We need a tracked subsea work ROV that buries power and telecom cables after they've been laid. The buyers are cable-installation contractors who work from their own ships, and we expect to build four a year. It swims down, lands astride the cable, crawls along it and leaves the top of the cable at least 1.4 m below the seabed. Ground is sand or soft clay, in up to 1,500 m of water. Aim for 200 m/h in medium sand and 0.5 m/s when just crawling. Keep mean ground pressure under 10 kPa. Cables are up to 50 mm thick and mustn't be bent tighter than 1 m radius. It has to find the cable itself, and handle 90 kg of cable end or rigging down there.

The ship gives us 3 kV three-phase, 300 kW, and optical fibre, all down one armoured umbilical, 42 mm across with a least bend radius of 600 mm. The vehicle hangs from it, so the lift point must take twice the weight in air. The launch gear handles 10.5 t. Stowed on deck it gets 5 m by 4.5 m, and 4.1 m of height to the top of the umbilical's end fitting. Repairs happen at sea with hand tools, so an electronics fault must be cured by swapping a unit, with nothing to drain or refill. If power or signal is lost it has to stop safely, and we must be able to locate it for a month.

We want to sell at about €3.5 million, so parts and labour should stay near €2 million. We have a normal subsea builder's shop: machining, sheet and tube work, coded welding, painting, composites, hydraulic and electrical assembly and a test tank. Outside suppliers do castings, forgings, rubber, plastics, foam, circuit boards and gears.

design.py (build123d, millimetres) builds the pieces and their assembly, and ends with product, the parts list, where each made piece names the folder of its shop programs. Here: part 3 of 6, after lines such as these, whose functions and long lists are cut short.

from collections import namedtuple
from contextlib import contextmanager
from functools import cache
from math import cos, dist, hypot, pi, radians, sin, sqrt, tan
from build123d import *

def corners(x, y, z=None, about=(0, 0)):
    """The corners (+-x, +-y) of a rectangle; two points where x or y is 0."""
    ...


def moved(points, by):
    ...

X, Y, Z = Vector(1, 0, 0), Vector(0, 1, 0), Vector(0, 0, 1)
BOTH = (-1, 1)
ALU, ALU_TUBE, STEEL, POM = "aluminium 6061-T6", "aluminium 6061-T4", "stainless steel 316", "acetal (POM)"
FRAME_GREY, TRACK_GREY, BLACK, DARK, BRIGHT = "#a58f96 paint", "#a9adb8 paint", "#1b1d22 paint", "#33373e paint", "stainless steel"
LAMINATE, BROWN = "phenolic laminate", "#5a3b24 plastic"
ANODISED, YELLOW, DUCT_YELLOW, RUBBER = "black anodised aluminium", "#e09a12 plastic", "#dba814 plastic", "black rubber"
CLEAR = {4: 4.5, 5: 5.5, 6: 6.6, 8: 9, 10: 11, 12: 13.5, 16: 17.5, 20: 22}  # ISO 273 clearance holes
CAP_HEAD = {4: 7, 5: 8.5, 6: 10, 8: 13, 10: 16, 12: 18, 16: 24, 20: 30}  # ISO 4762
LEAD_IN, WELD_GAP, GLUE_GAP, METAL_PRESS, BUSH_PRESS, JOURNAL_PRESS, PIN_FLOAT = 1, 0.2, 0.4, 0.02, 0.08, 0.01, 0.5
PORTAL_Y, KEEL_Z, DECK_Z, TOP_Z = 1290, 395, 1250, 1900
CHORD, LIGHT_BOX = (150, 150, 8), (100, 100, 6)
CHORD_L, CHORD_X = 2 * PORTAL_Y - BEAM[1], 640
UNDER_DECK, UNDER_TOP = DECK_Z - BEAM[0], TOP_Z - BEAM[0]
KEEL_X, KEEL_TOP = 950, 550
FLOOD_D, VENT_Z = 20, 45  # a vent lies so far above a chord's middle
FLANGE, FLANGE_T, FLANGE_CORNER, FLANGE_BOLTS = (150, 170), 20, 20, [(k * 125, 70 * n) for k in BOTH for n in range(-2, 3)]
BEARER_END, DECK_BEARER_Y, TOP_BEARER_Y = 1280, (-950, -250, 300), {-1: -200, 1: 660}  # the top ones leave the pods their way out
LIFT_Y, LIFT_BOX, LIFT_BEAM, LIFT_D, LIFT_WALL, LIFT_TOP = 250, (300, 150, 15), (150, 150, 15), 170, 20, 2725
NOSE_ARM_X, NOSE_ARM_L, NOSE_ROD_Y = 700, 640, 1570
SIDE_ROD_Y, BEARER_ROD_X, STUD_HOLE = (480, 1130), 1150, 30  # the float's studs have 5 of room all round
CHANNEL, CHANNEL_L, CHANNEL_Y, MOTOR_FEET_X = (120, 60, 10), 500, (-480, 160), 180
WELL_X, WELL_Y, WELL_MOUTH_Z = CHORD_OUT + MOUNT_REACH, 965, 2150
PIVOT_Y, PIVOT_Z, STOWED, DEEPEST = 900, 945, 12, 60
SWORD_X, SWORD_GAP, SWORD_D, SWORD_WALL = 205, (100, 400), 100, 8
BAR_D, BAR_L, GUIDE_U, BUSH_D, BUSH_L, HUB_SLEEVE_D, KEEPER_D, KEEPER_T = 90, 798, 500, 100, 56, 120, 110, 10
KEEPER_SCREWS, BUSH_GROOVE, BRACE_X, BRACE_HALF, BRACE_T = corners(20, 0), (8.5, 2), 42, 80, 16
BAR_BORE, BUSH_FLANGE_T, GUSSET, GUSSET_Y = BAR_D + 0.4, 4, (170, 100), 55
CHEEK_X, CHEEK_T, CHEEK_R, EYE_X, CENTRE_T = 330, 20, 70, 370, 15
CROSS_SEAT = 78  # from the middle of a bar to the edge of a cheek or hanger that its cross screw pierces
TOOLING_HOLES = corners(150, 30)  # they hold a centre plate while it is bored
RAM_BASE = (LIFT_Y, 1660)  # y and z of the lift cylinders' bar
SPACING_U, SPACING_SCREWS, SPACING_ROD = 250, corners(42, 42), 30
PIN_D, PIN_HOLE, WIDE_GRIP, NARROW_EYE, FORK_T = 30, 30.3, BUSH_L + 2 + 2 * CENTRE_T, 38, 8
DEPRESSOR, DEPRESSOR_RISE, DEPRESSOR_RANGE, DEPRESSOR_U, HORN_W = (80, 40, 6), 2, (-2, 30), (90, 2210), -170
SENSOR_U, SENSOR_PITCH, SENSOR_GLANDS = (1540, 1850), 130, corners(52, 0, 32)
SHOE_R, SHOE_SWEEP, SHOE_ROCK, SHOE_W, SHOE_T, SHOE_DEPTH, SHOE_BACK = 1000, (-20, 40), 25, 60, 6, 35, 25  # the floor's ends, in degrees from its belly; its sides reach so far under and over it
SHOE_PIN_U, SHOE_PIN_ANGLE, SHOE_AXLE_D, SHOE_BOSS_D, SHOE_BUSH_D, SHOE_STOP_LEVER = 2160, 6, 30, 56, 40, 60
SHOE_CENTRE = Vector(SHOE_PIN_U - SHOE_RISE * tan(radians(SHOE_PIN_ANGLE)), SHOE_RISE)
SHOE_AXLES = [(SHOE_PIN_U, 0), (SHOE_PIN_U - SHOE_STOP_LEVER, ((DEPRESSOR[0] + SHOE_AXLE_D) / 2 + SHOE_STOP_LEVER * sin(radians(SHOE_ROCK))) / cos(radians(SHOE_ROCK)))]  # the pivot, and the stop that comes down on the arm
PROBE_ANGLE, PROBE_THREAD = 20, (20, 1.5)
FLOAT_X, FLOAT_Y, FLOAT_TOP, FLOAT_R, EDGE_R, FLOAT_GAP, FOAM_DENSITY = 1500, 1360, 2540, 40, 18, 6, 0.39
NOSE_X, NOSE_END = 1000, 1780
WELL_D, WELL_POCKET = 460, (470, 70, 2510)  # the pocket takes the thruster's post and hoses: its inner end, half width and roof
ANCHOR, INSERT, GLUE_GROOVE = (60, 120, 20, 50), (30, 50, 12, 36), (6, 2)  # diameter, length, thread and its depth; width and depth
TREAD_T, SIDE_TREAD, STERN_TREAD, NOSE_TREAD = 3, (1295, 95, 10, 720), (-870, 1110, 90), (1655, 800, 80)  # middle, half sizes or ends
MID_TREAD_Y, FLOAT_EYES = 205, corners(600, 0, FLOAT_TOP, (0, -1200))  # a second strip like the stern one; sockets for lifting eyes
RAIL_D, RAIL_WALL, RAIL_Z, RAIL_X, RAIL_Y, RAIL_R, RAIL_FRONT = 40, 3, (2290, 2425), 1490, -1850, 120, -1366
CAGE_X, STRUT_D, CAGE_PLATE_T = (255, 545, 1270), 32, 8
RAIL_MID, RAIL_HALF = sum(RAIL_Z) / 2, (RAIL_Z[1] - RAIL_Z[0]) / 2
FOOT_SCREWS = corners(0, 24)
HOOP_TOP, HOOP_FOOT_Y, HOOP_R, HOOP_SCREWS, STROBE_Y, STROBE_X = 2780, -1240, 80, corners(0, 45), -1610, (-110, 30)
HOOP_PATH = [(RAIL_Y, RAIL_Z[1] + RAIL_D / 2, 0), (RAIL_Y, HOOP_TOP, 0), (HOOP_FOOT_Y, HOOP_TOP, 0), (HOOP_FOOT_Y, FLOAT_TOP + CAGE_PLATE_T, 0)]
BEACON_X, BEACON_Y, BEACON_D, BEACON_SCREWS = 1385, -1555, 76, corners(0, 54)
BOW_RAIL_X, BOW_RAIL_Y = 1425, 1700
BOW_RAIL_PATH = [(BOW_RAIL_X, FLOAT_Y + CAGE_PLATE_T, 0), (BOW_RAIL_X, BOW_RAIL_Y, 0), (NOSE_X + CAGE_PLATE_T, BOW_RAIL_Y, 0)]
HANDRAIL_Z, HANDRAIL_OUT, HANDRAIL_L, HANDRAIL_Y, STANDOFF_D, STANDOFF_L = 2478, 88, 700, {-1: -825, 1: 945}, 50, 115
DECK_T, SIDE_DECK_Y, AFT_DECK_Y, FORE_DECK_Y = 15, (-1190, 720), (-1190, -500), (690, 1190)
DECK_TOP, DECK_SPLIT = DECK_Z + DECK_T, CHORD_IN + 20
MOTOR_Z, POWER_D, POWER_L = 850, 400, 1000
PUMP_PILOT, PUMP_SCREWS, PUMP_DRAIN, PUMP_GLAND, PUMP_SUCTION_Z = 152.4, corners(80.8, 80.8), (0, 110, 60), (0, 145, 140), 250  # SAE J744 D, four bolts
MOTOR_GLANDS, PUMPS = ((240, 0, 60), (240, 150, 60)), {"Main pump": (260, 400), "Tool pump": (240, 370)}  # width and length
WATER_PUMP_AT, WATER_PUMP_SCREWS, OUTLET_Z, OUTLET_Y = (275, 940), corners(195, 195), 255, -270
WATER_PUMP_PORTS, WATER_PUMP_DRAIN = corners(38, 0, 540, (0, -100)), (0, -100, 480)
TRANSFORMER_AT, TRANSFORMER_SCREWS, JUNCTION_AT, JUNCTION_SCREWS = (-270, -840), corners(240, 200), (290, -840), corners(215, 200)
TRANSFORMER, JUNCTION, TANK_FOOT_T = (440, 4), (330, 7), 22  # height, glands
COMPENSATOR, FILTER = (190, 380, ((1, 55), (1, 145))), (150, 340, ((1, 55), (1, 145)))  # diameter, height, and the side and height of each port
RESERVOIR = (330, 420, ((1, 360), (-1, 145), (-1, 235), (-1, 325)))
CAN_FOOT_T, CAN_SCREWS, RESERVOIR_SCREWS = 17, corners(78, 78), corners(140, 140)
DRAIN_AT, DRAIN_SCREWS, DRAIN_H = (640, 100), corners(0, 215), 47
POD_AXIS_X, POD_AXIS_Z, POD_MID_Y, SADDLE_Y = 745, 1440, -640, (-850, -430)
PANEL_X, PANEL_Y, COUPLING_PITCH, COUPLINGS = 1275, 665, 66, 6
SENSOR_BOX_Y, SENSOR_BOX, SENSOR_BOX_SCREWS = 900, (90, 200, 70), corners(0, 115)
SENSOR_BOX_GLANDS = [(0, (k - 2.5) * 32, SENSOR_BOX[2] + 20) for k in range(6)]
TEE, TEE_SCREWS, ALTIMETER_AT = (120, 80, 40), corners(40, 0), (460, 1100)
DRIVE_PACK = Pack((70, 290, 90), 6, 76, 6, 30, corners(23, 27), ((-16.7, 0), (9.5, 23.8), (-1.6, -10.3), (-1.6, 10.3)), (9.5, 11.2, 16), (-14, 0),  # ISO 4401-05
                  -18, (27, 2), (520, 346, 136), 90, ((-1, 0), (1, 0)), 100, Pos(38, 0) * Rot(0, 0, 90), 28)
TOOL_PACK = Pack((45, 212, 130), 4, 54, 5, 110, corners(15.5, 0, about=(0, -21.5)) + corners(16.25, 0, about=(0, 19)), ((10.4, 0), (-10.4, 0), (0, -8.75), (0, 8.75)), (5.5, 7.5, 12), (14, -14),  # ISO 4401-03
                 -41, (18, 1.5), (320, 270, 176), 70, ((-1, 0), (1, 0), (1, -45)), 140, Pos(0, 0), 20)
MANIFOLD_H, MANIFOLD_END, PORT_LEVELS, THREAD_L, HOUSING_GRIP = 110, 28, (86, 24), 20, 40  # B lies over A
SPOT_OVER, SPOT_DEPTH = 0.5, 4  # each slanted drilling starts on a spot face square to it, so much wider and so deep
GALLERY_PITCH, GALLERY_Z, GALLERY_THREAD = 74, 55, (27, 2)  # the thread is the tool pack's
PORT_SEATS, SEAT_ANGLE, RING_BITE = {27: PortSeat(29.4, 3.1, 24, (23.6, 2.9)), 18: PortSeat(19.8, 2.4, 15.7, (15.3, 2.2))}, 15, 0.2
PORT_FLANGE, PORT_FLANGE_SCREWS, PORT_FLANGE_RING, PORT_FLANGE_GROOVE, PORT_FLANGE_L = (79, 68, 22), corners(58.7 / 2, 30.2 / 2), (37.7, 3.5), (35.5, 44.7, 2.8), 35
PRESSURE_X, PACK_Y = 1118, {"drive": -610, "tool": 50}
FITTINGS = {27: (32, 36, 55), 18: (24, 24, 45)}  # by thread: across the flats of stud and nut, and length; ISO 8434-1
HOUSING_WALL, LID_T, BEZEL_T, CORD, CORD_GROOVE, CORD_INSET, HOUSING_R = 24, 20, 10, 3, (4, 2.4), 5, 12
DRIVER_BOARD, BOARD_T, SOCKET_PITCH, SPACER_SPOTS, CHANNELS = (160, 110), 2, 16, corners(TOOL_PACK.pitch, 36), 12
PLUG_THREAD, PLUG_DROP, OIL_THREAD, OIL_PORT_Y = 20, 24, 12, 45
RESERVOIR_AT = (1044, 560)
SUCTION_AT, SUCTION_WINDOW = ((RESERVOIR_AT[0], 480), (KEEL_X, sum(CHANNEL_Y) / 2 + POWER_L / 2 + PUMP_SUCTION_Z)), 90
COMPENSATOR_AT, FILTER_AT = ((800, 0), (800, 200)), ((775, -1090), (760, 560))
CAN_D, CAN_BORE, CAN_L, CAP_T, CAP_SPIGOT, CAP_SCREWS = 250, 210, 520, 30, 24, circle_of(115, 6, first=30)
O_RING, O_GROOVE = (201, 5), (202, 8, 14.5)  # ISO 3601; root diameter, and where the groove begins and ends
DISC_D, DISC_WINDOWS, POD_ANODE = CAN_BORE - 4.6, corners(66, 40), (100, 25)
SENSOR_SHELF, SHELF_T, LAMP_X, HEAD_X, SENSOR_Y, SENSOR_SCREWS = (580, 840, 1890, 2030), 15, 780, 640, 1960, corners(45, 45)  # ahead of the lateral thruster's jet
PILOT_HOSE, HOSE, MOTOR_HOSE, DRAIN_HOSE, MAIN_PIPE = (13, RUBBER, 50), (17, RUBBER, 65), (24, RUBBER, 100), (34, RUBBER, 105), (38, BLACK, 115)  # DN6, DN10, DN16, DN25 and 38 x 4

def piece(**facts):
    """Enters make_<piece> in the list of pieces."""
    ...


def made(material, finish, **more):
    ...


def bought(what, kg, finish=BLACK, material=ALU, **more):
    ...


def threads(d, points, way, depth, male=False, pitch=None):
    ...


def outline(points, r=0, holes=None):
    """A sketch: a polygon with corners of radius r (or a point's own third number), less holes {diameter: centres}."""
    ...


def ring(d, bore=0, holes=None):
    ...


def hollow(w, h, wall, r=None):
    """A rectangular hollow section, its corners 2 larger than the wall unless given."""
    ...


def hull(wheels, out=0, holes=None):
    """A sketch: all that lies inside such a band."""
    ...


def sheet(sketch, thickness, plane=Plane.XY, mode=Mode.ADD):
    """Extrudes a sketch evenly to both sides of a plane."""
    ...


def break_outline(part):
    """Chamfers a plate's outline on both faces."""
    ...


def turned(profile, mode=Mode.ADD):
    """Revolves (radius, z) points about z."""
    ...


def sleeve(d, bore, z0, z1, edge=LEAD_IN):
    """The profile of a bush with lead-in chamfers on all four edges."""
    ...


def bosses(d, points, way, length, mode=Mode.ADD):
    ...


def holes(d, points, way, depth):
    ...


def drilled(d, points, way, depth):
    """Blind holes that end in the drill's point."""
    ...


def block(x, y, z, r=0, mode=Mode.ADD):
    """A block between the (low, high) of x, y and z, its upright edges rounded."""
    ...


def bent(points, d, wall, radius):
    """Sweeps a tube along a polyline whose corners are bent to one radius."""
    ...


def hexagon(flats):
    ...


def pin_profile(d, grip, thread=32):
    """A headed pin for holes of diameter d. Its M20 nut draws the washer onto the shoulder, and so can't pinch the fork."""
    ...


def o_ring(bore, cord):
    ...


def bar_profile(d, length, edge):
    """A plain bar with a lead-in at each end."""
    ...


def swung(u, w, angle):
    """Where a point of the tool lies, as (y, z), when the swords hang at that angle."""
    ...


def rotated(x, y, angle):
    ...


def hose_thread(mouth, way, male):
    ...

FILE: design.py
@made(LAMINATE, BROWN)
def make_bar_bush():
    """A set screw reaches into its groove and keeps it in the sleeve."""
    width, depth = BUSH_GROOVE
    with BuildPart() as part:
        turned(sleeve(BUSH_D + BUSH_PRESS, BAR_BORE, -BUSH_L / 2, BUSH_L / 2))
        sheet(ring(HUB_SLEEVE_D, BUSH_D - 2 * depth), width, mode=Mode.SUBTRACT)
    return part.part


@made(ALU, FRAME_GREY)
def make_pivot_hanger():
    """It straddles the cross beam, which locates it."""
    under, side = UNDER_DECK - PIVOT_Z, (CHORD[0] + WELD_GAP) / 2
    fork = [(100, under + 100, 10), (side, under + 100), (side, under)]
    with BuildPart() as part:
        sheet(outline([(-100, -100, 90), (100, -100, 90), *fork, *[(-p[0], *p[1:]) for p in fork[::-1]]], 0, {HUB_SLEEVE_D + 10 + WELD_GAP: [(0, 0)]}), FLANGE_T)
    return part.part


@made(ALU, FRAME_GREY)
def make_hanger_gusset():
    reach, drop = GUSSET
    with BuildPart() as part:
        sheet(outline([(0, 0), (0, -drop), (15, -drop), (reach, -15), (reach, 0)]), CENTRE_T)
    return part.part


def cross_screw(u, way, reach):
    """The hole for the screw that keys a plate to a bar at u, drilled from the plate's edge."""
    holes(CLEAR[12], [Vector(u, 0) + way * reach], -way, reach)


def bar_bores(stations, thickness):
    """Bored holes for the bars, with a lead-in on both sides."""
    with Locations(*[Plane((u, 0, k * thickness / 2), z_dir=Z * k) for u in stations for k in BOTH]):
        CounterSinkHole(BAR_BORE / 2, BAR_BORE / 2 + LEAD_IN, thickness / 2 + 1, 90)


@made(ALU, FRAME_GREY)
def make_ram_hanger():
    """The pair is bored in line after welding."""
    top = UNDER_TOP - RAM_BASE[1]
    with BuildPart() as part:
        sheet(outline([(-60, top, 0), (-CHEEK_R, 30), (-CHEEK_R, -CROSS_SEAT), (CHEEK_R, -CROSS_SEAT), (CHEEK_R, 30), (60, top, 0)], 45), CHEEK_T)
        bar_bores([0], CHEEK_T)
        cross_screw(0, -Y, CROSS_SEAT)
    return part.part


@made(STEEL, BRIGHT)
def make_pivot_bar():
    with BuildPart() as part:
        turned(bar_profile(BAR_D, BAR_L, 2 * LEAD_IN))
        holes(12, [(0, -BAR_D / 2, k * CHEEK_X) for k in BOTH], Y, 24)
        for k in BOTH:
            holes(12, [(*p, k * BAR_L / 2) for p in KEEPER_SCREWS], Z * -k, 24)
    return part.part


@made(STEEL, BRIGHT)
def make_keeper():
    with BuildPart() as part:
        sheet(ring(KEEPER_D, 0, {CLEAR[12]: KEEPER_SCREWS}), KEEPER_T)
    return part.part


@made(STEEL, DARK)
def make_carriage_cheek():
    with BuildPart() as part:
        pierced = {SPACING_ROD + 4: [(SPACING_U, 0)], 10: [(SPACING_U + u, w) for u, w in SPACING_SCREWS]}
        sheet(outline([(-CHEEK_R, -CROSS_SEAT), (GUIDE_U + CHEEK_R, -CROSS_SEAT), (GUIDE_U + CHEEK_R, CHEEK_R), (-CHEEK_R, CHEEK_R)], 55, pierced), CHEEK_T)
        bar_bores([0, GUIDE_U], CHEEK_T)
        for u in (0, GUIDE_U):
            cross_screw(u, -Y, CROSS_SEAT)
    return part.part


@made(STEEL, DARK)
def make_centre_plate():
    r = CHEEK_R - 10
    with BuildPart() as part:
        points = [(-r, HORN_W - 40), (40, HORN_W - 40), (130, -r), (GUIDE_U + r, -r), (GUIDE_U + r, r), (-r, r)]
        sheet(outline(points, 40, {PIN_HOLE: [(0, HORN_W)], 2 * FLOOD_D: [(SPACING_U, 0)], CLEAR[6]: moved(TOOLING_HOLES, (GUIDE_U / 2, 0))}), CENTRE_T)
        bar_bores([0, GUIDE_U], CENTRE_T)
        holes(8, [(GUIDE_U, r, 0)], -Y, r)
    return part.part


@made(STEEL, DARK)
def make_depressor_root():
    half, horn = DEPRESSOR[0] / 2, rotated(0, HORN_W, -DEPRESSOR_RISE)
    with BuildPart() as part:
        points = [(-80, 80, 70), (-80, -40), (horn.X - 40, horn.Y - 38), (horn.X + 45, horn.Y - 38), (200, -half + 6), (330, -half + 6, 10), (330, half - 6, 10), (200, half - 6), (60, 80)]
        sheet(outline(points, 30, {HUB_SLEEVE_D + WELD_GAP: [(0, 0)], PIN_HOLE: [(horn.X, horn.Y)]}), FORK_T)
    return part.part


@made(STEEL, DARK)
def make_depressor_arm():
    with BuildPart() as part:
        extrude(Plane.XY.offset(DEPRESSOR_U[0]) * hollow(*DEPRESSOR), DEPRESSOR_U[1] - DEPRESSOR_U[0])
        holes(6, [(DEPRESSOR[0] / 2, 0, u + k * SENSOR_PITCH / 2) for u in SENSOR_U for k in BOTH], -X, DEPRESSOR[2])
        holes(SHOE_BOSS_D, [(0, DEPRESSOR[1] / 2, SHOE_PIN_U)], -Y, DEPRESSOR[1])
    return part.part


def on_shoe(angle, out=0):
    """The point at that angle from the belly, so far below the floor's working face."""
    return SHOE_CENTRE + rotated(0, -SHOE_R - out, angle)


PROBE_SEAT, PROBE_WAY = on_shoe(PROBE_ANGLE, -SHOE_T - 0.2), rotated(0, 1, PROBE_ANGLE)


def shoe_band(under, over):
    """A sketch: the strip along the floor that reaches so far under and over its working face."""
    first, last = SHOE_SWEEP
    with BuildSketch() as sketch:
        with BuildLine():
            for out in (under, -over):
                ThreePointArc(*[on_shoe(angle, out) for angle in (first, 0, last)])
            for angle in SHOE_SWEEP:
                Line(on_shoe(angle, under), on_shoe(angle, -over))
        make_face()
    return sketch.sketch


@made(STEEL, DARK)
def make_depressor_fork():
    """A side of the shoe, with an ear for its pivot and its stop."""
    pivot, stop = SHOE_AXLES
    feet = [(*tuple(on_shoe(SHOE_PIN_ANGLE + k * 5))[:2], 20) for k in BOTH]
    with BuildPart() as part:
        with BuildSketch(Plane.XY.offset(-SHOE_T / 2)):
            add(shoe_band(SHOE_DEPTH, SHOE_BACK))
            fillet(vertices(), 15)
            add(hull([*feet, (*pivot, 45), (*stop, 25)]))
            with Locations(*SHOE_AXLES):
                Circle(CLEAR[10] / 2, mode=Mode.SUBTRACT)
        extrude(amount=SHOE_T, dir=Z)
        break_outline(part)
    return part.part


@made(STEEL, DARK)
def make_shoe_boss():
    """It is bored after welding."""
    with BuildPart() as part:
        turned(sleeve(SHOE_BOSS_D - WELD_GAP, SHOE_BUSH_D, -BUSH_L / 2, BUSH_L / 2))
    return part.part


@made(LAMINATE, BROWN)
def make_shoe_bush():
    """It stands proud of its boss, and its ends guide the shoe's sides."""
    half = SHOE_W / 2 - PIN_FLOAT
    with BuildPart() as part:
        turned(sleeve(SHOE_BUSH_D + BUSH_PRESS, SHOE_AXLE_D + 0.4, -half, half))
    return part.part


@made(STEEL, DARK, threads=threads(PROBE_THREAD[0], [PROBE_SEAT], -PROBE_WAY, SHOE_T + 0.2, pitch=PROBE_THREAD[1]))
def make_shoe_floor():
    with BuildPart() as part:
        sheet(shoe_band(0, SHOE_T), SHOE_W)
        holes(PROBE_THREAD[0], [PROBE_SEAT], -PROBE_WAY, 2 * SHOE_T)
    return part.part


@made(STEEL, BRIGHT)
def make_shoe_axle():
    with BuildPart() as part:
        turned(bar_profile(SHOE_AXLE_D, SHOE_W, LEAD_IN / 2))
        for k in BOTH:
            holes(10, [(0, 0, k * SHOE_W / 2)], Z * -k, 20)
    return part.part


@bought("cable-in-depressor probe, inductive, M20x1.5 barrel, 24 V 1 W, 3000 m", 0.4, BRIGHT, STEEL, threads=threads(PROBE_THREAD[0], [(0, 0, 0)], -Z, SHOE_T, True, PROBE_THREAD[1]))
def make_cable_probe():
    with BuildPart() as part:
        extrude(hexagon(30), 12)
        turned([(0, -SHOE_T), (PROBE_THREAD[0] / 2, -SHOE_T), (PROBE_THREAD[0] / 2, 12), (14, 12), (14, 50, 6), (0, 50)])
        bosses(14, [(0, 0, SENSOR_GLANDS[0][2])], -X, 25)
    return part.part


@bought("cable sensor, fluxgate, finds the armour at 0.5 m through stainless steel, 24 V 2 W", 2.4, "#555a63 paint", STEEL)
def make_cable_sensor():
    with BuildPart() as part:
        sheet(outline(corners(SENSOR_PITCH / 2 + 12, DEPRESSOR[1] / 2), 8, {CLEAR[6]: corners(SENSOR_PITCH / 2, 0)}), 8, Plane.XY.offset(4))
        turned([(0, 8), (38, 8), (38, 70), (42, 70), (42, 85), (30, 110), (12, 110), (12, 135), (0, 135)])
        bosses(18, SENSOR_GLANDS[:1], X, 2 * SENSOR_GLANDS[1][0])
    return part.part


@made(STEEL, BRIGHT)
def make_long_pin():
    with BuildPart() as part:
        turned(pin_profile(PIN_D, WIDE_GRIP))
    return part.part


@made(STEEL, BRIGHT)
def make_short_pin():
    with BuildPart() as part:
        turned(pin_profile(PIN_D, BUSH_L))
    return part.part


def cylinder_ports(size, reach):
    """A, B and the gland of the position transducer."""
    return [(0, size[1] / 2 + 20, z) for z in (size[4] / 2 + 70, reach[0] - size[4] / 2 - 75, size[4] / 2 + 110)]

def cylinder_barrel(size, reach):
    """A barrel along z from its eye at the origin. size: bore, outside, rod, eye bore, eye outside; reach: the shortest and the longest length from eye to eye."""
    bore, outside, rod, pin, eye = size
    base, gland = eye / 2 + 45, reach[0] - eye / 2 - 35
    with BuildPart() as part:
        bosses(outside, [(0, 0, base - 12)], Z, gland - base + 12)
        bosses(rod + 6, [(0, 0, 0)], Z, base)
        sheet(ring(eye), BUSH_L, Plane.YZ)
        holes(pin, [(-outside, 0, 0)], X, 2 * outside)
        holes(bore, [(0, 0, base)], Z, reach[1] - reach[0] + 30)
        holes(rod + 0.2, [(0, 0, base)], Z, gland - base)
        bosses(24, cylinder_ports(size, reach), -Y, 24)
    return part.part


def cylinder_rod(size, reach, width):
    """Its rod, from the eye at the origin along -z to the piston."""
    bore, _, rod, pin, eye = size
    length = reach[0] - eye / 2 - 45
    with BuildPart() as part:
        bosses(rod, [(0, 0, 0)], -Z, length)
        bosses(bore - 0.2, [(0, 0, -length)], Z, 30)
        sheet(ring(eye), width, Plane.YZ)
        holes(pin, [(-width, 0, 0)], X, 2 * width)
    return part.part


LIFT_RAM, SMALL_RAM = (63, 80, 40, BAR_BORE, 120), (40, 54, 25, PIN_D, 60)
LIFT_REACH = [dist(RAM_BASE, swung(GUIDE_U, 0, a)) for a in (0, DEEPEST)]
DEPRESSOR_REACH = [(rotated(0, HORN_W, a) + Vector(GUIDE_U, -HORN_W)).length for a in DEPRESSOR_RANGE]
LIFT_CYLINDER = "hydraulic cylinder 63/40, stroke 485, 210 bar, stainless, with bushed eyes and position transducer"
DEPRESSOR_CYLINDER = "hydraulic cylinder 40/25, stroke 91, 210 bar, stainless, with bushed eyes and position transducer"
SPACING_CYLINDER = "hydraulic cylinder 50/30, stroke 150, 210 bar, stainless, front flange, with position transducer"
SPACING_STROKE = (SWORD_GAP[1] - SWORD_GAP[0]) / 2
SPACING_PORTS = [(0, 52, SPACING_STROKE + z) for z in (-50, 55, 0)]
SPACING_ROD_L = CHEEK_X + CHEEK_T / 2 + 25 - (SWORD_GAP[0] + SWORD_D + CHEEK_T) / 2


@bought(LIFT_CYLINDER, 15, DARK, STEEL)
def make_lift_cylinder():
    return cylinder_barrel(LIFT_RAM, LIFT_REACH)


@bought(LIFT_CYLINDER, 9, "chrome", STEEL)
def make_lift_rod():
    return cylinder_rod(LIFT_RAM, LIFT_REACH, BUSH_L)


@bought(DEPRESSOR_CYLINDER, 6, DARK, STEEL)
def make_depressor_cylinder():
    return cylinder_barrel(SMALL_RAM, DEPRESSOR_REACH)


@bought(DEPRESSOR_CYLINDER, 2.4, "chrome", STEEL)
def make_depressor_rod():
    return cylinder_rod(SMALL_RAM, DEPRESSOR_REACH, NARROW_EYE)


@bought(SPACING_CYLINDER, 5, DARK, STEEL)
def make_spacing_cylinder():
    with BuildPart() as part:
        extrude(outline(corners(56, 56), 12, {CLEAR[10]: SPACING_SCREWS}), 15)
        bosses(66, [(0, 0, 0)], Z, SPACING_STROKE + 80)
        holes(50, [(0, 0, 25)], Z, SPACING_STROKE + 30)
        holes(SPACING_ROD + 0.2, [(0, 0, 0)], Z, 25)
        bosses(24, SPACING_PORTS, -Y, 22)
    return part.part


@bought(SPACING_CYLINDER, 1.8, "chrome", STEEL, threads=threads(16, [(0, 0, 0)], Z, 30))
def make_spacing_rod():
    with BuildPart() as part:
        bosses(SPACING_ROD, [(0, 0, 0)], Z, SPACING_ROD_L)
        bosses(49.8, [(0, 0, SPACING_ROD_L)], Z, 30)
        holes(16, [(0, 0, 0)], Z, 30)
    return part.part


# ---- Float ----
def rounded_block(x, y):
    with BuildPart() as part:
        block(x, y, (TOP_Z, FLOAT_TOP))
        fillet(edges(), FLOAT_R)
    return part.part


def anchors(e):
    """Where the studs stand in the aft (-1) or fore block's underside, and the depth of the section that each passes."""
    spots = [(CHORD_X, e * y, CHORD[1]) for y in SIDE_ROD_Y] + [(BEARER_ROD_X, TOP_BEARER_Y[e], LIGHT_BOX[1])] + [(NOSE_ARM_X, NOSE_ROD_Y, LIGHT_BOX[1])] * (e > 0)
    return [(Vector(s * x, y, TOP_Z), grip) for x, y, grip in spots for s in BOTH]


def inserts(e):
    """A block's inserts, as (point on the outside, way in)."""
    found = [((s * FLOAT_X, HANDRAIL_Y[e] + k * HANDRAIL_L / 2, HANDRAIL_Z), X * -s) for s in BOTH for k in BOTH]
    if e < 0:
        found += [((s * x, -FLOAT_Y, RAIL_MID + z), Y) for x in CAGE_X for s in BOTH for _, z in FOOT_SCREWS]
        return found + [((s * CAGE_X[0], HOOP_FOOT_Y + y, FLOAT_TOP), -Z) for s in BOTH for _, y in HOOP_SCREWS] + [(p, -Z) for p in FLOAT_EYES]
    found += [((s * BOW_RAIL_X, FLOAT_Y, RAIL_MID + z), -Y) for s in BOTH for _, z in FOOT_SCREWS]
    return found + [((s * NOSE_X, BOW_RAIL_Y, RAIL_MID + z), X * -s) for s in BOTH for _, z in FOOT_SCREWS]


def float_block(e):
    inner, half, roof = WELL_POCKET
    with BuildPart() as part:
        add(rounded_block((-FLOAT_X, FLOAT_X), (-FLOAT_Y, FLOAT_Y)))
        split(bisect_by=Plane((0, e * FLOAT_GAP / 2, 0), z_dir=Y * e))
        holes(LIFT_D + 20, [(0, 0, TOP_Z)], Z, FLOAT_TOP - TOP_Z)
        if e > 0:
            add(rounded_block((-NOSE_X, NOSE_X), (FLOAT_Y - 3 * FLOAT_R, NOSE_END)))
            holes(WELL_D, corners(WELL_X, 0, TOP_Z, (0, WELL_Y)), Z, FLOAT_TOP - TOP_Z)
            fillet(edges().filter_by(GeomType.CIRCLE).filter_by(lambda edge: abs(2 * edge.radius - WELL_D) < 1), EDGE_R)
            for s in BOTH:
                block((s * inner, s * WELL_X), (WELL_Y - half, WELL_Y + half), (TOP_Z, roof), 20, Mode.SUBTRACT)
        holes(ANCHOR[0] + GLUE_GAP, [p for p, _ in anchors(e)], Z, ANCHOR[1])
        for point, way in inserts(e):
            holes(INSERT[0] + GLUE_GAP, [point], way, INSERT[1])
    return part.part


FOAM = f"syntactic foam block {FOAM_DENSITY} g/cm3 for 1,500 m, machined and sprayed with polyurethane"


@bought(FOAM + ", 3000 x 1357 x 640", 1010, YELLOW, "resin")
def make_aft_float():
    return float_block(-1)


@bought(FOAM + ", 3000 x 1777 x 640", 1117, YELLOW, "resin")
def make_fore_float():
    return float_block(1)


def glued_insert(d, length, thread, depth):
    """It stands flush with the foam at z = 0, so that what is screwed to it bears on steel; two grooves key it in the epoxy."""
    width, deep = GLUE_GROOVE
    with BuildPart() as part:
        turned([(0, -length), (d / 2 - LEAD_IN, -length), (d / 2, LEAD_IN - length), (d / 2, 0), (0, 0)])
        for k in (1, 2):
            sheet(ring(2 * d, d - 2 * deep), width, Plane.XY.offset(-k * length / 3), Mode.SUBTRACT)
        holes(thread, [(0, 0, 0)], -Z, depth)
    return part.part


@made(STEEL, BRIGHT)
def make_float_anchor():
    return glued_insert(*ANCHOR)


@made(STEEL, BRIGHT)
def make_float_insert():
    return glued_insert(*INSERT)


def tread(half_x, half_y):
    with BuildPart() as part:
        sheet(outline(corners(half_x, half_y), 15), TREAD_T)
    return part.part


@made("rubber EPDM", "#55535a rubber")
def make_side_tread():
    return tread(SIDE_TREAD[1], (SIDE_TREAD[3] - SIDE_TREAD[2]) / 2)


@made("rubber EPDM", "#55535a rubber")
def make_stern_tread():
    return tread(*STERN_TREAD[1:])


@made("rubber EPDM", "#55535a rubber")
def make_nose_tread():
    return tread(*NOSE_TREAD[1:])


# ---- Cage and rails ----
@made(STEEL, BRIGHT)
def make_cage_rail():
    """Half of the double rail: out along the top, round the end loop and back below."""
    loop = RAIL_FRONT - RAIL_D / 2 - RAIL_HALF
    with BuildPart() as part:
        with BuildLine() as path:
            for k in BOTH:
                FilletPolyline((0, RAIL_Y, k * RAIL_HALF), (RAIL_X, RAIL_Y, k * RAIL_HALF), (RAIL_X, loop, k * RAIL_HALF), radius=RAIL_R)
            ThreePointArc((RAIL_X, loop, -RAIL_HALF), (RAIL_X, loop + RAIL_HALF, 0), (RAIL_X, loop, RAIL_HALF))
        sweep(Plane((0, RAIL_Y, -RAIL_HALF), z_dir=X) * ring(RAIL_D, RAIL_D - 2 * RAIL_WALL), path.wire())
    return part.part


@made(STEEL, BRIGHT)
def make_cage_upright():
    with BuildPart() as part:
        sheet(outline(corners(25, RAIL_HALF - RAIL_D / 2), 0, {20: corners(0, 22)}), CAGE_PLATE_T)
    return part.part


@made(STEEL, BRIGHT)
def make_cage_eye():
    """It stiffens the rail's end loop and takes a tag line."""
    with BuildPart() as part:
        sheet(ring(2 * RAIL_HALF - RAIL_D - WELD_GAP, 45), CAGE_PLATE_T)
    return part.part


@made(STEEL, BRIGHT)
def make_cage_strut():
    """Its end at z = 0 is fish-mouthed for the rail, which crosses it along x."""
    with BuildPart() as part:
        extrude(Plane.XY.offset(10) * ring(STRUT_D, STRUT_D - 2 * RAIL_WALL), -FLOAT_Y - CAGE_PLATE_T - RAIL_Y - 10)
        holes(RAIL_D + 0.1, [(-STRUT_D, 0, 0)], X, 2 * STRUT_D)
    return part.part


@made(STEEL, BRIGHT)
def make_rail_foot():
    with BuildPart() as part:
        sheet(outline(corners(30, RAIL_HALF + 30), 12, {CLEAR[12]: FOOT_SCREWS, 10: corners(0, RAIL_HALF)}), CAGE_PLATE_T)
    return part.part


@made(STEEL, BRIGHT)
def make_hoop():
    with BuildPart() as part:
        bent(HOOP_PATH, RAIL_D, RAIL_WALL, HOOP_R)
    return part.part


@made(STEEL, BRIGHT)
def make_hoop_foot():
    with BuildPart() as part:
        sheet(outline(corners(30, 65), 12, {CLEAR[12]: HOOP_SCREWS, 10: [(0, 0)]}), CAGE_PLATE_T)
    return part.part


def beacon_seat(centres):
    return {BEACON_D + 2: centres, 6: [(x + i, y + j) for x, y in centres for i, j in BEACON_SCREWS]}


@made(STEEL, BRIGHT)
def make_strobe_bridge():
    with BuildPart() as part:
        sheet(outline(corners(CAGE_X[0] - RAIL_D / 2, 66), 0, beacon_seat([(x, 0) for x in STROBE_X])), CAGE_PLATE_T)
    return part.part


@made(STEEL, BRIGHT)
def make_beacon_shelf():
    inner, outer = CAGE_X[2] + STRUT_D / 2 - BEACON_X, RAIL_X - RAIL_D / 2 - BEACON_X
    with BuildPart() as part:
        sheet(outline([(inner, -66), (outer, -66), (outer, 66), (inner, 66)], 0, beacon_seat([(0, 0)])), CAGE_PLATE_T)
    return part.part


def beacon(head, length):
    """A flanged can that hangs through its shelf; head is the profile above the flange."""
    with BuildPart() as part:
        turned([(0, -length), (12, -length), (12, 25 - length), (BEACON_D / 2, 25 - length), *head])
        extrude(hull([(0, -54, 11), (BEACON_D / 2 - 4, 0, 8), (0, 54, 11), (4 - BEACON_D / 2, 0, 8)], holes={CLEAR[6]: BEACON_SCREWS}), 8)
    return part.part


@bought("acoustic transponder, 3000 m, with its own NiMH battery for 60 days of listening, charged from 24 V 5 W", 4.2)
def make_acoustic_beacon():
    return beacon([(BEACON_D / 2, 20), (46, 24), (46, 62, 8), (22, 66), (22, 130, 14), (0, 130)], 200)


@bought("recovery strobe with radio beacon, 3000 m, own battery", 1.8, "#c9ccd4 paint")
def make_strobe():
    return beacon([(BEACON_D / 2, 20), (20, 24), (20, 45, 14), (0, 45)], 190)


@made(STEEL, BRIGHT)
def make_bow_rail():
    with BuildPart() as part:
        bent(BOW_RAIL_PATH, RAIL_D, RAIL_WALL, RAIL_R)
    return part.part


@made(STEEL, BRIGHT)
def make_handrail():
    with BuildPart() as part:
        sheet(ring(RAIL_D, RAIL_D - 2 * RAIL_WALL), HANDRAIL_L - 26)
        holes(STANDOFF_D + 0.1, [(-RAIL_D, 0, k * HANDRAIL_L / 2) for k in BOTH], X, 2 * RAIL_D)
    return part.part


@made(STEEL, BRIGHT)
def make_handrail_post():
    r = STANDOFF_D / 2
    with BuildPart() as part:
        turned([(CLEAR[12] / 2, 0), (r - 1, 0), (r, 1), (r, STANDOFF_L - 2), (r - 2, STANDOFF_L), (12, STANDOFF_L), (12, 50), (CLEAR[12] / 2, 50)])
    return part.part


# ---- Decks and what is bought for them ----
def manifold_size(pack):
    return pack.housing[0] + 2 * MANIFOLD_END, pack.housing[1]


def foot_screws(pack):
    length, width = manifold_size(pack)
    return corners(length / 2 - 11, width / 2 - 20)


PACK_KINDS = {"drive": DRIVE_PACK, "tool": TOOL_PACK}
PACK_AT = {kind: (PRESSURE_X + pack.pressure_y, PACK_Y[kind]) for kind, pack in PACK_KINDS.items()}


@made(ALU, DARK)
def make_side_deck():
    tapped = [p for kind, pack in PACK_KINDS.items() for p in moved([(y, x) for x, y in foot_screws(pack)], PACK_AT[kind])]
    tapped += [p for spot_ in (*COMPENSATOR_AT, *FILTER_AT) for p in moved(CAN_SCREWS, spot_)] + moved(RESERVOIR_SCREWS, RESERVOIR_AT) + moved(DRAIN_SCREWS, DRAIN_AT)
    windows = {220: corners(0, 140, about=PACK_AT["drive"]) + [PACK_AT["tool"]], 150: [(POD_AXIS_X + 75, POD_MID_Y), (1160, -1090)], SUCTION_WINDOW: [*SUCTION_AT, (800, 400), (870, -150)]}
    with BuildPart() as part:
        sheet(outline([(DECK_SPLIT + 10, SIDE_DECK_Y[0]), (BEARER_END, SIDE_DECK_Y[0]), (BEARER_END, SIDE_DECK_Y[1]), (DECK_SPLIT + 10, SIDE_DECK_Y[1])], 20, {10: tapped, **windows}), DECK_T)
    return part.part


@made(ALU, DARK)
def make_aft_deck():
    tapped = moved(TRANSFORMER_SCREWS, TRANSFORMER_AT) + moved(JUNCTION_SCREWS, JUNCTION_AT)
    with BuildPart() as part:
        sheet(outline(corners(DECK_SPLIT, (AFT_DECK_Y[1] - AFT_DECK_Y[0]) / 2, about=(0, sum(AFT_DECK_Y) / 2)), 20, {12: tapped, 260: [TRANSFORMER_AT, JUNCTION_AT]}), DECK_T)
    return part.part


@made(ALU, DARK)
def make_fore_deck():
    pumps = corners(WATER_PUMP_AT[0], 0, about=(0, WATER_PUMP_AT[1]))
    with BuildPart() as part:
        sheet(outline(corners(DECK_SPLIT, (FORE_DECK_Y[1] - FORE_DECK_Y[0]) / 2, about=(0, sum(FORE_DECK_Y) / 2)), 20, {12: [p for c in pumps for p in moved(WATER_PUMP_SCREWS, c)], 8: moved(SENSOR_SCREWS, ALTIMETER_AT)}), DECK_T)
    return part.part


def pump_faces():
    return [((x, k * POWER_L / 2, z), Y * -k) for k in BOTH for x, z in PUMP_SCREWS]


@bought("oil-filled subsea induction motor, 3 kV 150 kW 1800 rpm, a pump flange at each end, with earth stud and thermistors", 640, "#1f262c paint", "ductile iron", threads=[t for p, way in pump_faces() for t in threads(20, [p], way, 35)])
def make_power_motor():
    r, half, sole, span = POWER_D / 2, POWER_L / 2, KEEL_TOP + CHANNEL[1] - MOTOR_Z, (CHANNEL_Y[1] - CHANNEL_Y[0]) / 2
    with BuildPart() as part:
        end = [(r - 10, half - 130), (r, half - 130), (r, half - 90), (r - 45, half - 30), (r - 45, half), (0, half)]
        revolve(outline([(x, -y) for x, y in end[::-1]] + end), Axis.Y)
        for k in BOTH:
            sheet(outline([(-MOTOR_FEET_X - 40, sole), (MOTOR_FEET_X + 40, sole), (MOTOR_FEET_X + 40, sole + 25), (130, sole + 25), (110, 0), (-110, 0), (-130, sole + 25), (-MOTOR_FEET_X - 40, sole + 25)]), 100, Plane.XZ.offset(k * span))
        holes(CLEAR[16], corners(MOTOR_FEET_X, span, sole), Z, 25)
        for d, p in zip((70, 30), MOTOR_GLANDS):
            bosses(d, [p], -X, 60)
        for p, way in pump_faces():
            holes(20, [p], way, 35)
            holes(PUMP_PILOT, [(0, p[1], 0)], way, 14)
    return part.part


def pump_ports(width, length):
    """Pressure, at the rear, and suction."""
    return (0, 0, length + 25), (0, width / 2 + 25, PUMP_SUCTION_Z)


def oil_pump(width, length, solenoid=False):
    """An axial-piston pump on an SAE D flange, along z."""
    pressure, suction = pump_ports(width, length)
    with BuildPart() as part:
        extrude(outline(corners(112, 112), 22, {CLEAR[20]: PUMP_SCREWS}), 25)
        bosses(PUMP_PILOT - 0.1, [(0, 0, 0)], -Z, 12)
        bosses(190, [(0, 0, 25)], Z, 130)
        block((-width / 2, width / 2), (-62, 62), (100, length - 60), 30)
        block((-62, 62), (-width / 2, width / 2), (100, length), 30)
        bosses(60, [pressure], -Z, 25)
        bosses(80, [suction], -Y, 25)
        bosses(32, [PUMP_DRAIN], -Y, 25)
        if solenoid:
            bosses(45, [PUMP_GLAND], -Y, 30)
    return part.part


@bought("variable axial-piston pump 180 cm3, 250 bar, pressure- and power-controlled, with relief valve, SAE D", 90, BLACK, "ductile iron")
def make_main_pump():
    return oil_pump(*PUMPS["Main pump"])


@bought("variable axial-piston pump 140 cm3, 250 bar, with relief valve and electric displacement control 24 V 1.2 A, which idles it when off, SAE D", 78, BLACK, "ductile iron")
def make_tool_pump():
    return oil_pump(*PUMPS["Tool pump"], solenoid=True)


@bought("jet water pump DN100, 5000 l/min, 7 bar, duplex, with inlet strainer and 78 kW hydraulic motor", 290, "#23304f paint", STEEL, threads=hose_thread((0, OUTLET_Y, OUTLET_Z), Y, True))
def make_water_pump():
    with BuildPart() as part:
        extrude(outline(corners(220, 220), 25, {CLEAR[12]: WATER_PUMP_SCREWS}), 20)
        turned([(0, 20), (190, 20), (190, 150), (130, 165), (220, 180, 50), (220, 330, 50), (130, 340), (130, 365), (85, 375), (85, 420), (100, 420), (100, 440), (75, 440), (75, 590, 15), (0, 590)])
        with PolarLocations(190, 16):
            with Locations((0, 0, 85)):
                Box(24, 36, 95, mode=Mode.SUBTRACT)
        bosses(SWORD_D, [(0, -150, OUTLET_Z)], -Y, -OUTLET_Y - 150)
        holes(SWORD_D - 2 * SWORD_WALL, [(0, OUTLET_Y, OUTLET_Z)], Y, 90)
        bosses(54, WATER_PUMP_PORTS, Y, 70)
        bosses(20, [WATER_PUMP_DRAIN], Y, 50)
    return part.part


def tank_glands(screws_at, count):
    """Four in a row, and the others over their gaps."""
    return [((k % 4 - 1.5 + k // 4 / 2) * 90, screws_at[2][1] + 100, 130 + k // 4 * 100) for k in range(count)]


def tank(screws_at, height, glands):
    """An oil-filled box on a foot flange, with a bolted lid and glands on its forward wall."""
    x, y = screws_at[2]
    with BuildPart() as part:
        extrude(outline(corners(x + 20, y + 80), 20, {CLEAR[12]: screws_at}), TANK_FOOT_T)
        block((30 - x, x - 30), (-y - 60, y + 60), (TANK_FOOT_T, height), 30)
        block((16 - x, x - 16), (-y - 74, y + 74), (height - 40, height - 10), 40)
        bosses(44, tank_glands(screws_at, glands), -Y, 45)
    return part.part


@bought("oil-filled subsea transformer, 3 kV to 230 V, 5 kVA, with a 6 A breaker for each outlet, insulation monitor and earth stud", 230, BLACK, STEEL)
def make_transformer():
    return tank(TRANSFORMER_SCREWS, *TRANSFORMER)


@bought("oil-filled umbilical termination box, 3 kV, with fuses, fibre splice tray, water alarm and earth stud", 110, BLACK)
def make_termination_box():
    return tank(JUNCTION_SCREWS, *JUNCTION)


def canister_ports(d, height, sides):
    """As (point, way): those in the side, and last the filler on top."""
    return [((0, k * (d / 2 + 18), z), Y * k) for k, z in sides] + [((0, 0, height + 25), Z)]


def canister_glands(d, height, _):
    """The sensor bus comes in and goes on beside the filler."""
    return corners(d / 4, 0, height + 15)


def canister(screws_at, d, height, sides):
    with BuildPart() as part:
        extrude(outline(corners(screws_at[2][0] + 16, screws_at[2][1] + 16), 14, {CLEAR[10]: screws_at}), CAN_FOOT_T)
        r = d / 2
        turned([(0, CAN_FOOT_T), (r - 8, CAN_FOOT_T), (r - 8, height / 2 - 15), (r, height / 2 - 15), (r, height / 2 + 15), (r - 8, height / 2 + 15), (r - 8, height, 20), (14, height), (14, height + 25), (0, height + 25)])
        for point, way in canister_ports(d, height, sides)[:-1]:
            bosses(50, [point], -way, 40)
        bosses(16, canister_glands(d, height, sides), -Z, 15)
    return part.part


@bought("spring-loaded oil compensator 6 l, 0.2 to 0.5 bar, with relief valve and level sensor, filled", 17, BLACK)
def make_compensator():
    return canister(CAN_SCREWS, *COMPENSATOR)


@bought("hydraulic pressure filter 10 um, 280 bar, 330 l/min, with clogging switch", 24, "#27356b paint", STEEL)
def make_oil_filter():
    return canister(CAN_SCREWS, *FILTER)


@bought("compensated oil reservoir 30 l, with return filter 25 um, relief valve, two suction ports in its foot, level and temperature sensors, filled", 66, BLACK)
def make_reservoir():
    return canister(RESERVOIR_SCREWS, *RESERVOIR)


@bought("drain manifold, nine ports M22x1.5 and one M33x2, 30 bar", 2.2, ANODISED)
def make_drain_block():
    with BuildPart() as part:
        extrude(outline(corners(25, DRAIN_SCREWS[1][1] + 15), 3, {CLEAR[10]: DRAIN_SCREWS}), DRAIN_H, dir=Z)
    return part.part


def tee_ports(n):
    """Of line A or B, as (point, way): in from aft, and out to port and to starboard."""
    x, y, z = (size / 2 for size in TEE)
    return [((BOTH[n] * 18, -y, z), -Y), *[((s * x, BOTH[n] * 20, z), X * s) for s in BOTH]]


@bought("twin tee block, two lines of three ports M18x1.5, 315 bar", 2.6, BRIGHT, STEEL)
def make_tee_block():
    with BuildPart() as part:
        extrude(outline(corners(TEE[0] / 2, TEE[1] / 2), 3, {CLEAR[8]: TEE_SCREWS}), TEE[2], dir=Z)
    return part.part


@bought("potted sensor hub, five inputs to RS-485, 24 V 3 W, 3000 m", 2, BLACK)
def make_sensor_hub():
    width, length, height = SENSOR_BOX
    with BuildPart() as part:
        extrude(outline(corners(width / 2, SENSOR_BOX_SCREWS[1][1] + 15), 10, {CLEAR[8]: SENSOR_BOX_SCREWS}), 8, dir=Z)
        block((-width / 2, width / 2), (-length / 2, length / 2), (8, height), 10)
        bosses(22, SENSOR_BOX_GLANDS, -Z, 20)
    return part.part


def coupling_spots():
    return [(0, 55 + k * COUPLING_PITCH) for k in range(COUPLINGS)]


@made(ALU, DARK)
def make_fill_panel():
    with BuildPart() as part:
        sheet(outline([(-45, 0, 0), (45, 0, 0), (45, 40 + COUPLINGS * COUPLING_PITCH), (-45, 40 + COUPLINGS * COUPLING_PITCH)], 12, {16: coupling_spots()}), DECK_T)
        break_outline(part)
    return part.part


@bought("quick-release oil coupling ISO 7241-B, M16 bulkhead stud", 0.2, BRIGHT, STEEL, threads=threads(16, [(0, 0, 0)], -Z, DECK_T, True))
def make_fill_coupling():
    with BuildPart() as part:
        extrude(hexagon(27), 16)
        turned([(0, -DECK_T), (8, -DECK_T), (8, 16), (11, 16), (11, 28), (9, 30), (11, 32), (10, 46), (0, 46)])
    return part.part


# ---- Valve packs: one for the thrusters and the track of its side, one for the tool's cylinders ----
def stations(pack):
    return [(k - (pack.count - 1) / 2) * pack.pitch for k in range(pack.count)]


def gallery_ports(pack, end):
    """Pressure and return."""
    return [(end * manifold_size(pack)[0] / 2, pack.pressure_y + k * GALLERY_PITCH, GALLERY_Z) for k in range(2)]


def work_ports(pack, x):
    """B and A of the station at x, on the outboard side."""
    return [(x + p[0], -pack.housing[1] / 2, z) for p, z in zip(pack.ports[2:], PORT_LEVELS)]


def housing_screws(pack):
    x, y = (size / 2 - 10 for size in pack.housing[:2])
    return corners(x, y) + corners(x, pack.end_screw_y) + [(k * pack.pitch, j * y) for k in range(1 - pack.count // 2, pack.count // 2, 2) for j in BOTH]


def board_spots(pack):
    return [(pack.board * Pos(*p)).position for p in SPACER_SPOTS]


def slants(pack):
    """The drillings for P and for T: their mouths under the valves, and the run from there to the gallery."""
    return [([Vector(x + i, j, MANIFOLD_H) for x in stations(pack)], Vector(lean, y - j, z - MANIFOLD_H)) for (i, j), lean, (_, y, z) in zip(pack.ports, pack.lean, gallery_ports(pack, 1))]


def drillings(pack):
    """A manifold's plain holes, as (diameter, mouth, way, depth)."""
    (length, width), (slanted, upright, side) = manifold_size(pack), pack.drills
    found = [(pack.gallery, Vector(p), X * -end, length / 2 + 1) for end in BOTH for p in gallery_ports(pack, end)]
    for x in stations(pack):
        for (i, j), mouth in zip(pack.ports[2:], work_ports(pack, x)):
            found += [(side, Vector(mouth), Y, width / 2 + j + 2), (upright, Vector(x + i, j, MANIFOLD_H), -Z, MANIFOLD_H - mouth[2])]
    found += [(slanted, mouth, slant.normalized(), slant.length) for mouths, slant in slants(pack) for mouth in mouths]
    for p in housing_screws(pack):
        found.append((CLEAR[6], Vector(*p, MANIFOLD_H), -Z, HOUSING_GRIP + 1))
    return found


def manifold_threads(pack):
    """The threaded oil ports: (diameter, pitch), mouths and way in."""
    galleries = [(GALLERY_THREAD, gallery_ports(pack, end), X * -end) for end in BOTH if pack is TOOL_PACK]
    return galleries + [(pack.thread, [p for x in stations(pack) for p in work_ports(pack, x)], Y)]


def flange_screws(pack, end):
    """The threads for the four-screw flanges at one end of the drive pack's galleries."""
    return [(x, y + j, z + i) for x, y, z in gallery_ports(pack, end) for i, j in PORT_FLANGE_SCREWS if pack is DRIVE_PACK]


def port_seat(d):
    """The cone that squeezes a stud's O-ring, and the chamfer under it, as (radius, z) from the mouth to the thread."""
    seat = PORT_SEATS[d]
    throat = seat.mouth / 2 - seat.depth * tan(radians(SEAT_ANGLE))
    return [(seat.mouth / 2, 0), (throat, -seat.depth), (d / 2, d / 2 - throat - seat.depth)]


def manifold(pack):
    length, width = manifold_size(pack)
    with BuildPart() as part:
        block((-length / 2, length / 2), (-width / 2, width / 2), (0, MANIFOLD_H))
        for mouths, slant in slants(pack):
            way = slant.normalized()
            holes(pack.drills[0] + SPOT_OVER, [p + way * SPOT_DEPTH for p in mouths], -way, 3 * SPOT_DEPTH)
        for d, mouth, way, depth in drillings(pack):
            drilled(d, [mouth], way, depth)
        for (d, pitch), mouths, way in manifold_threads(pack):
            drilled(d - pitch, mouths, way, THREAD_L + 2 * pitch)
            holes(d, mouths, way, THREAD_L)
            with BuildPart(mode=Mode.PRIVATE) as seat:
                turned([(0, 0), *port_seat(d), (0, port_seat(d)[-1][1])])
            with Locations(*[Plane(p, z_dir=-way) for p in mouths]):
                add(seat.part, mode=Mode.SUBTRACT)
        for end in BOTH if pack is DRIVE_PACK else ():
            holes(10, flange_screws(pack, end), X * -end, THREAD_L)
        holes(pack.screw, [(x + i, j, MANIFOLD_H) for x in stations(pack) for i, j in pack.screws], -Z, 12)
        holes(4, [p + Z * MANIFOLD_H for p in board_spots(pack)], -Z, 10)
        holes(CAP_HEAD[6] + 2, [(*p, 0) for p in housing_screws(pack)], Z, MANIFOLD_H - HOUSING_GRIP)
        holes(CLEAR[10], [(*p, 0) for p in foot_screws(pack)], Z, MANIFOLD_H)
    return part.part


@made(ALU, ANODISED)
def make_drive_manifold():
    return manifold(DRIVE_PACK)


@made(ALU, ANODISED)
def make_manifold():
    return manifold(TOOL_PACK)


def stud_thread(d, pitch):
    return threads(d, [(0, 0, -4)], -Z, 12, True, pitch)


def stud(d):
    """The profile of an ISO 6149 stud end, from its tip to the neck that holds the O-ring."""
    r, neck = d / 2, PORT_SEATS[d].neck / 2
    return [(0, -16), (r - 1, -16), (r, -15), (r, -4), (neck, -3.2), (neck, 0)]


def seated_ring(d):
    """A stud's O-ring, with the section that it takes between neck and cone"""
    (bore, cord), mouth = PORT_SEATS[d].ring, PORT_SEATS[d].mouth / 2 + RING_BITE
    with BuildPart() as part:
        turned([(bore / 2, 0), (mouth, 0), (mouth - cord * tan(radians(SEAT_ANGLE)), -cord), (bore / 2, -cord)])
    return part.part


@bought("O-ring 23.6 x 2.9, NBR 90, for an ISO 6149 stud M27x2", 0.001, RUBBER, "rubber NBR")
def make_port_seal():
    return seated_ring(27)


@bought("O-ring 15.3 x 2.2, NBR 90, for an ISO 6149 stud M18x1.5", 0.001, RUBBER, "rubber NBR")
def make_small_port_seal():
    return seated_ring(18)


@piece(bought="ORING 37.7x3.5", material="rubber NBR", finish=RUBBER)
def make_flange_seal():
    return o_ring(*PORT_FLANGE_RING)


@bought("screw plug ISO 6149 M27x2", 0.1, BRIGHT, STEEL, threads=stud_thread(*GALLERY_THREAD))
def make_gallery_plug():
    with BuildPart() as part:
        turned([*stud(GALLERY_THREAD[0]), (16, 0), (16, 5), (0, 5)])
        extrude(Plane.XY.offset(5) * hexagon(12), -12, mode=Mode.SUBTRACT)
    return part.part


def fitting(d, bore):
    """A stud coupling, with the nut of its pipe or hose."""
    flats, nut, length = FITTINGS[d]
    with BuildPart() as part:
        extrude(hexagon(flats), 12)
        turned([*stud(d), (d / 2, 0), (d / 2, length), (0, length)])
        extrude(Plane.XY.offset(length) * hexagon(nut), -length / 2)
        holes(bore, [(0, 0, -16)], Z, length + 16)
    return part.part


def port_flange(neck=0, bore=0):
    """A four-screw flange with a groove for its O-ring; its pipe or hose leaves by the neck."""
    (length, width, thickness), (inside, outside, depth), (x, y) = PORT_FLANGE, PORT_FLANGE_GROOVE, PORT_FLANGE_SCREWS[2]
    with BuildPart() as part:
        extrude(outline([(-length / 2, -y - 8), (0, -width / 2, 25), (length / 2, -y - 8), (length / 2, y + 8), (0, width / 2, 25), (-length / 2, y + 8)], 8, {CLEAR[10]: PORT_FLANGE_SCREWS}), thickness, dir=Z)
        extrude(ring(outside, inside), depth, mode=Mode.SUBTRACT)
        if neck:
            bosses(neck, [(0, 0, 0.5 * thickness)], Z, PORT_FLANGE_L - 0.5 * thickness)
            holes(bore, [(0, 0, 0)], Z, PORT_FLANGE_L)
    return part.part


@bought("weld flange ISO 6162-1 DN32 for pipe 38x4, 280 bar", 0.6, BRIGHT, STEEL)
def make_main_fitting():
    return port_flange(MAIN_PIPE[0] + 8, DRIVE_PACK.gallery)


@bought("hose flange ISO 6162-1 DN32 with a stem for DN16, 280 bar", 0.65, BRIGHT, STEEL)
def make_hose_flange():
    return port_flange(MOTOR_HOSE[0] + 6, 16)


@bought("blank flange ISO 6162-1 DN32, 280 bar", 0.65, BRIGHT, STEEL)
def make_blank_flange():
    return port_flange()


@bought("stud coupling ISO 8434-1 20S, M27x2, with the hose's nut", 0.28, BRIGHT, STEEL, threads=stud_thread(*DRIVE_PACK.thread))
def make_drive_fitting():
    return fitting(DRIVE_PACK.thread[0], DRIVE_PACK.drills[2])


@bought("stud coupling ISO 8434-1 12S, M18x1.5, with the hose's nut", 0.11, BRIGHT, STEEL, threads=stud_thread(*TOOL_PACK.thread))
def make_tool_fitting():
    return fitting(TOOL_PACK.thread[0], 8)


def cord_line(pack, out=0):
    """The rounded rectangle that the sealing cord follows, so far outside it."""
    grow = CORD_INSET + out - HOUSING_WALL
    return outline(corners(pack.housing[0] / 2 + grow, pack.housing[1] / 2 + grow), HOUSING_R + CORD_INSET + out)


def end_wall(pack, end, y):
    return (end * pack.housing[0] / 2, y, pack.housing[2] - PLUG_DROP)

def housing(pack):
    """Oil from a compensator enters at one end and keeps the lid unloaded at any depth; a relief valve at the other vents a valve's leak."""
    length, width, height = pack.housing
    with BuildPart() as part:
        extrude(outline(corners(length / 2, width / 2)), height, dir=Z)
        extrude(cord_line(pack, -CORD_INSET), height, dir=Z, mode=Mode.SUBTRACT)
        for z, way in ((0, Z), (height, -Z)):
            sheet(cord_line(pack, CORD_GROOVE[0] / 2) - cord_line(pack, -CORD_GROOVE[0] / 2), 2 * CORD_GROOVE[1], Plane.XY.offset(z), Mode.SUBTRACT)
            holes(6, [(*p, z) for p in housing_screws(pack)], way, 18)
        for end, y in pack.plugs:
            holes(PLUG_THREAD, [end_wall(pack, end, y)], X * -end, HOUSING_WALL)
        for end in BOTH:
            holes(OIL_THREAD, [end_wall(pack, end, OIL_PORT_Y)], X * -end, HOUSING_WALL)
    return part.part


@made(ALU, ANODISED)
def make_drive_housing():
    return housing(DRIVE_PACK)


@made(ALU, ANODISED)
def make_valve_housing():
    return housing(TOOL_PACK)


@bought("relief valve 0.8 bar, 10 l/min, M12 stud with O-ring", 0.08, BRIGHT, STEEL, threads=threads(OIL_THREAD, [(0, 0, 0)], -Z, 14, True))
def make_relief_valve():
    with BuildPart() as part:
        extrude(hexagon(22), 10)
        turned([(0, -14), (OIL_THREAD / 2, -14), (OIL_THREAD / 2, 10), (10.5, 10), (10.5, 36, 4), (0, 36)])
    return part.part


def cord(pack):
    with BuildPart() as part:
        path = cord_line(pack).wire()
        sweep(Plane(path @ 0, z_dir=path % 0) * ring(CORD), path)
    return part.part


@bought("O-ring 490x3 NBR, laid in a rectangular groove", 0.014, RUBBER, "rubber NBR")
def make_drive_seal():
    return cord(DRIVE_PACK)


@bought("O-ring 315x3 NBR, laid in a rectangular groove", 0.009, RUBBER, "rubber NBR")
def make_housing_seal():
    return cord(TOOL_PACK)


def lid(pack, bezel=False):
    """The clear lid, or the bezel that spreads the screws' load on it."""
    shape = outline(corners(pack.housing[0] / 2 + 5, pack.housing[1] / 2 + 5), 8, {CLEAR[6]: housing_screws(pack)})
    with BuildPart() as part:
        sheet(shape - cord_line(pack, -CORD_INSET) if bezel else shape, BEZEL_T if bezel else LID_T)
    return part.part


@made("acrylic", "clear")
def make_drive_lid():
    return lid(DRIVE_PACK)


@made("acrylic", "clear")
def make_valve_lid():
    return lid(TOOL_PACK)


@made(ALU, ANODISED)
def make_drive_bezel():
    return lid(DRIVE_PACK, bezel=True)


@made(ALU, ANODISED)
def make_lid_bezel():
    return lid(TOOL_PACK, bezel=True)


def valve_face(pack):
    holes(CLEAR[pack.screw], [(*p, 0) for p in pack.screws], Z, pack.grip)
    holes(CAP_HEAD[pack.screw] + 1, [(*p, pack.grip) for p in pack.screws], Z, pack.valve[2])
    holes(pack.drills[1], [(*p, 0) for p in pack.ports], Z, 4)


DRIVE_COIL, TOOL_COIL = (60, 45), (44, 105)  # diameter, and height of the axis


@bought("proportional 4/3 valve ISO 4401-05, 120 l/min, 315 bar, two coils 24 V 1.1 A", 6.5, BRIGHT, "steel C45")
def make_drive_valve():
    w, length, height = DRIVE_PACK.valve
    with BuildPart() as part:
        block((-w / 2, w / 2), (-48, 48), (0, height), 3)
        bosses(DRIVE_COIL[0], [(0, -length / 2, DRIVE_COIL[1])], Y, length)
        valve_face(DRIVE_PACK)
    return part.part


@bought("valve stack ISO 4401-03: proportional 4/3 valve, 30 l/min, two coils 24 V 0.8 A, over a reducing and a double counterbalance module", 4.8, BRIGHT, "steel C45")
def make_valve_stack():
    w, length, height = TOOL_PACK.valve
    with BuildPart() as part:
        for z in (0, 40):
            block((-w / 2, w / 2), (-60, 60), (z, z + 40), 3)
            bosses(24, [(0, -90, z + 20)], Y, 180)
        block((-w / 2, w / 2), (-36, 36), (80, height), 3)
        bosses(TOOL_COIL[0], [(0, -length / 2, TOOL_COIL[1])], Y, length)
        valve_face(TOOL_PACK)
    return part.part


def spacer(length):
    with BuildPart() as part:
        extrude(hexagon(7), length)
        bosses(4, [(0, 0, 0)], -Z, 7)
        holes(4, [(0, 0, length)], -Z, 9)
    return part.part


def spacer_threads(length):
    return threads(4, [(0, 0, 0)], -Z, 7, True) + threads(4, [(0, 0, length)], -Z, 9)


@bought("hexagon spacer M4x140, male-female", 0.044, BRIGHT, STEEL, threads=spacer_threads(TOOL_PACK.spacer))
def make_tall_spacer():
    return spacer(TOOL_PACK.spacer)


@bought("hexagon spacer M4x100, male-female", 0.031, BRIGHT, STEEL, threads=spacer_threads(DRIVE_PACK.spacer))
def make_drive_spacer():
    return spacer(DRIVE_PACK.spacer)


@bought("hexagon spacer M4x12, male-female", 0.003, BRIGHT, STEEL, threads=spacer_threads(12))
def make_short_spacer():
    return spacer(12)


def bare_board(size, spots):
    with BuildPart() as part:
        extrude(outline(corners(size[0] / 2, size[1] / 2), 0, {4.3: spots}), BOARD_T, dir=Z)
    return part.part


@made("FR4", "green plastic")
def make_valve_board():
    return bare_board(DRIVER_BOARD, SPACER_SPOTS)


@bought("subsea bulkhead connector, hard-anodised aluminium shell, keyed, 12 poles and fibre, 600 V 15 A, M20 stud with O-ring", 0.1, "grey anodised aluminium", threads=threads(PLUG_THREAD, [(0, 0, 0)], -Z, 24, True))
def make_bulkhead_connector():
    with BuildPart() as part:
        extrude(hexagon(32), 12)
        turned([(0, -24), (PLUG_THREAD / 2, -24), (PLUG_THREAD / 2, 12), (15, 12), (15, 36), (11, 44), (0, 44)])
    return part.part


# ---- Electronics pod ----
@made(ALU, ANODISED)
def make_pod_tube():
    r, bore, half = CAN_D / 2, CAN_BORE / 2, CAN_L / 2
    end = [(bore - 2, half - 34), (bore, half - 30), (bore, half - 3), (bore + 1.5, half), (r, half)]
    with BuildPart() as part:
        turned([(x, -z) for x, z in end[::-1]] + end)
        for k in BOTH:
            holes(8, [(*p, k * half) for p in CAP_SCREWS], Z * -k, 20)
    return part.part


def pod_cap():
    """z = 0 is the face that meets the tube; the spigot points to -z."""
    r, spigot, (root, near, far) = CAN_D / 2, CAN_BORE / 2 - 0.05, O_GROOVE
    turned([(0, -CAP_SPIGOT), (spigot - 1, -CAP_SPIGOT), (spigot, 2 - CAP_SPIGOT), (spigot, -far), (root / 2, -far), (root / 2, -near), (spigot, -near), (spigot, 0), (r, 0), (r, CAP_T - 3), (r - 3, CAP_T), (0, CAP_T)])
    holes(CLEAR[8], [(*p, 0) for p in CAP_SCREWS], Z, CAP_T)


@made(ALU, ANODISED)
def make_blind_cap():
    with BuildPart() as part:
        pod_cap()
        holes(8, [(0, 0, CAP_T)], -Z, 18)
    return part.part


@bought("zinc disc anode 100 x 25, bolt-on", 1.3, "zinc", "zinc")
def make_pod_anode():
    d, height = POD_ANODE
    with BuildPart() as part:
        turned([(CLEAR[8] / 2, 0), (d / 2, 0), (d / 2 - 5, height, 6), (10, height), (10, 10), (CLEAR[8] / 2, 10)])
    return part.part
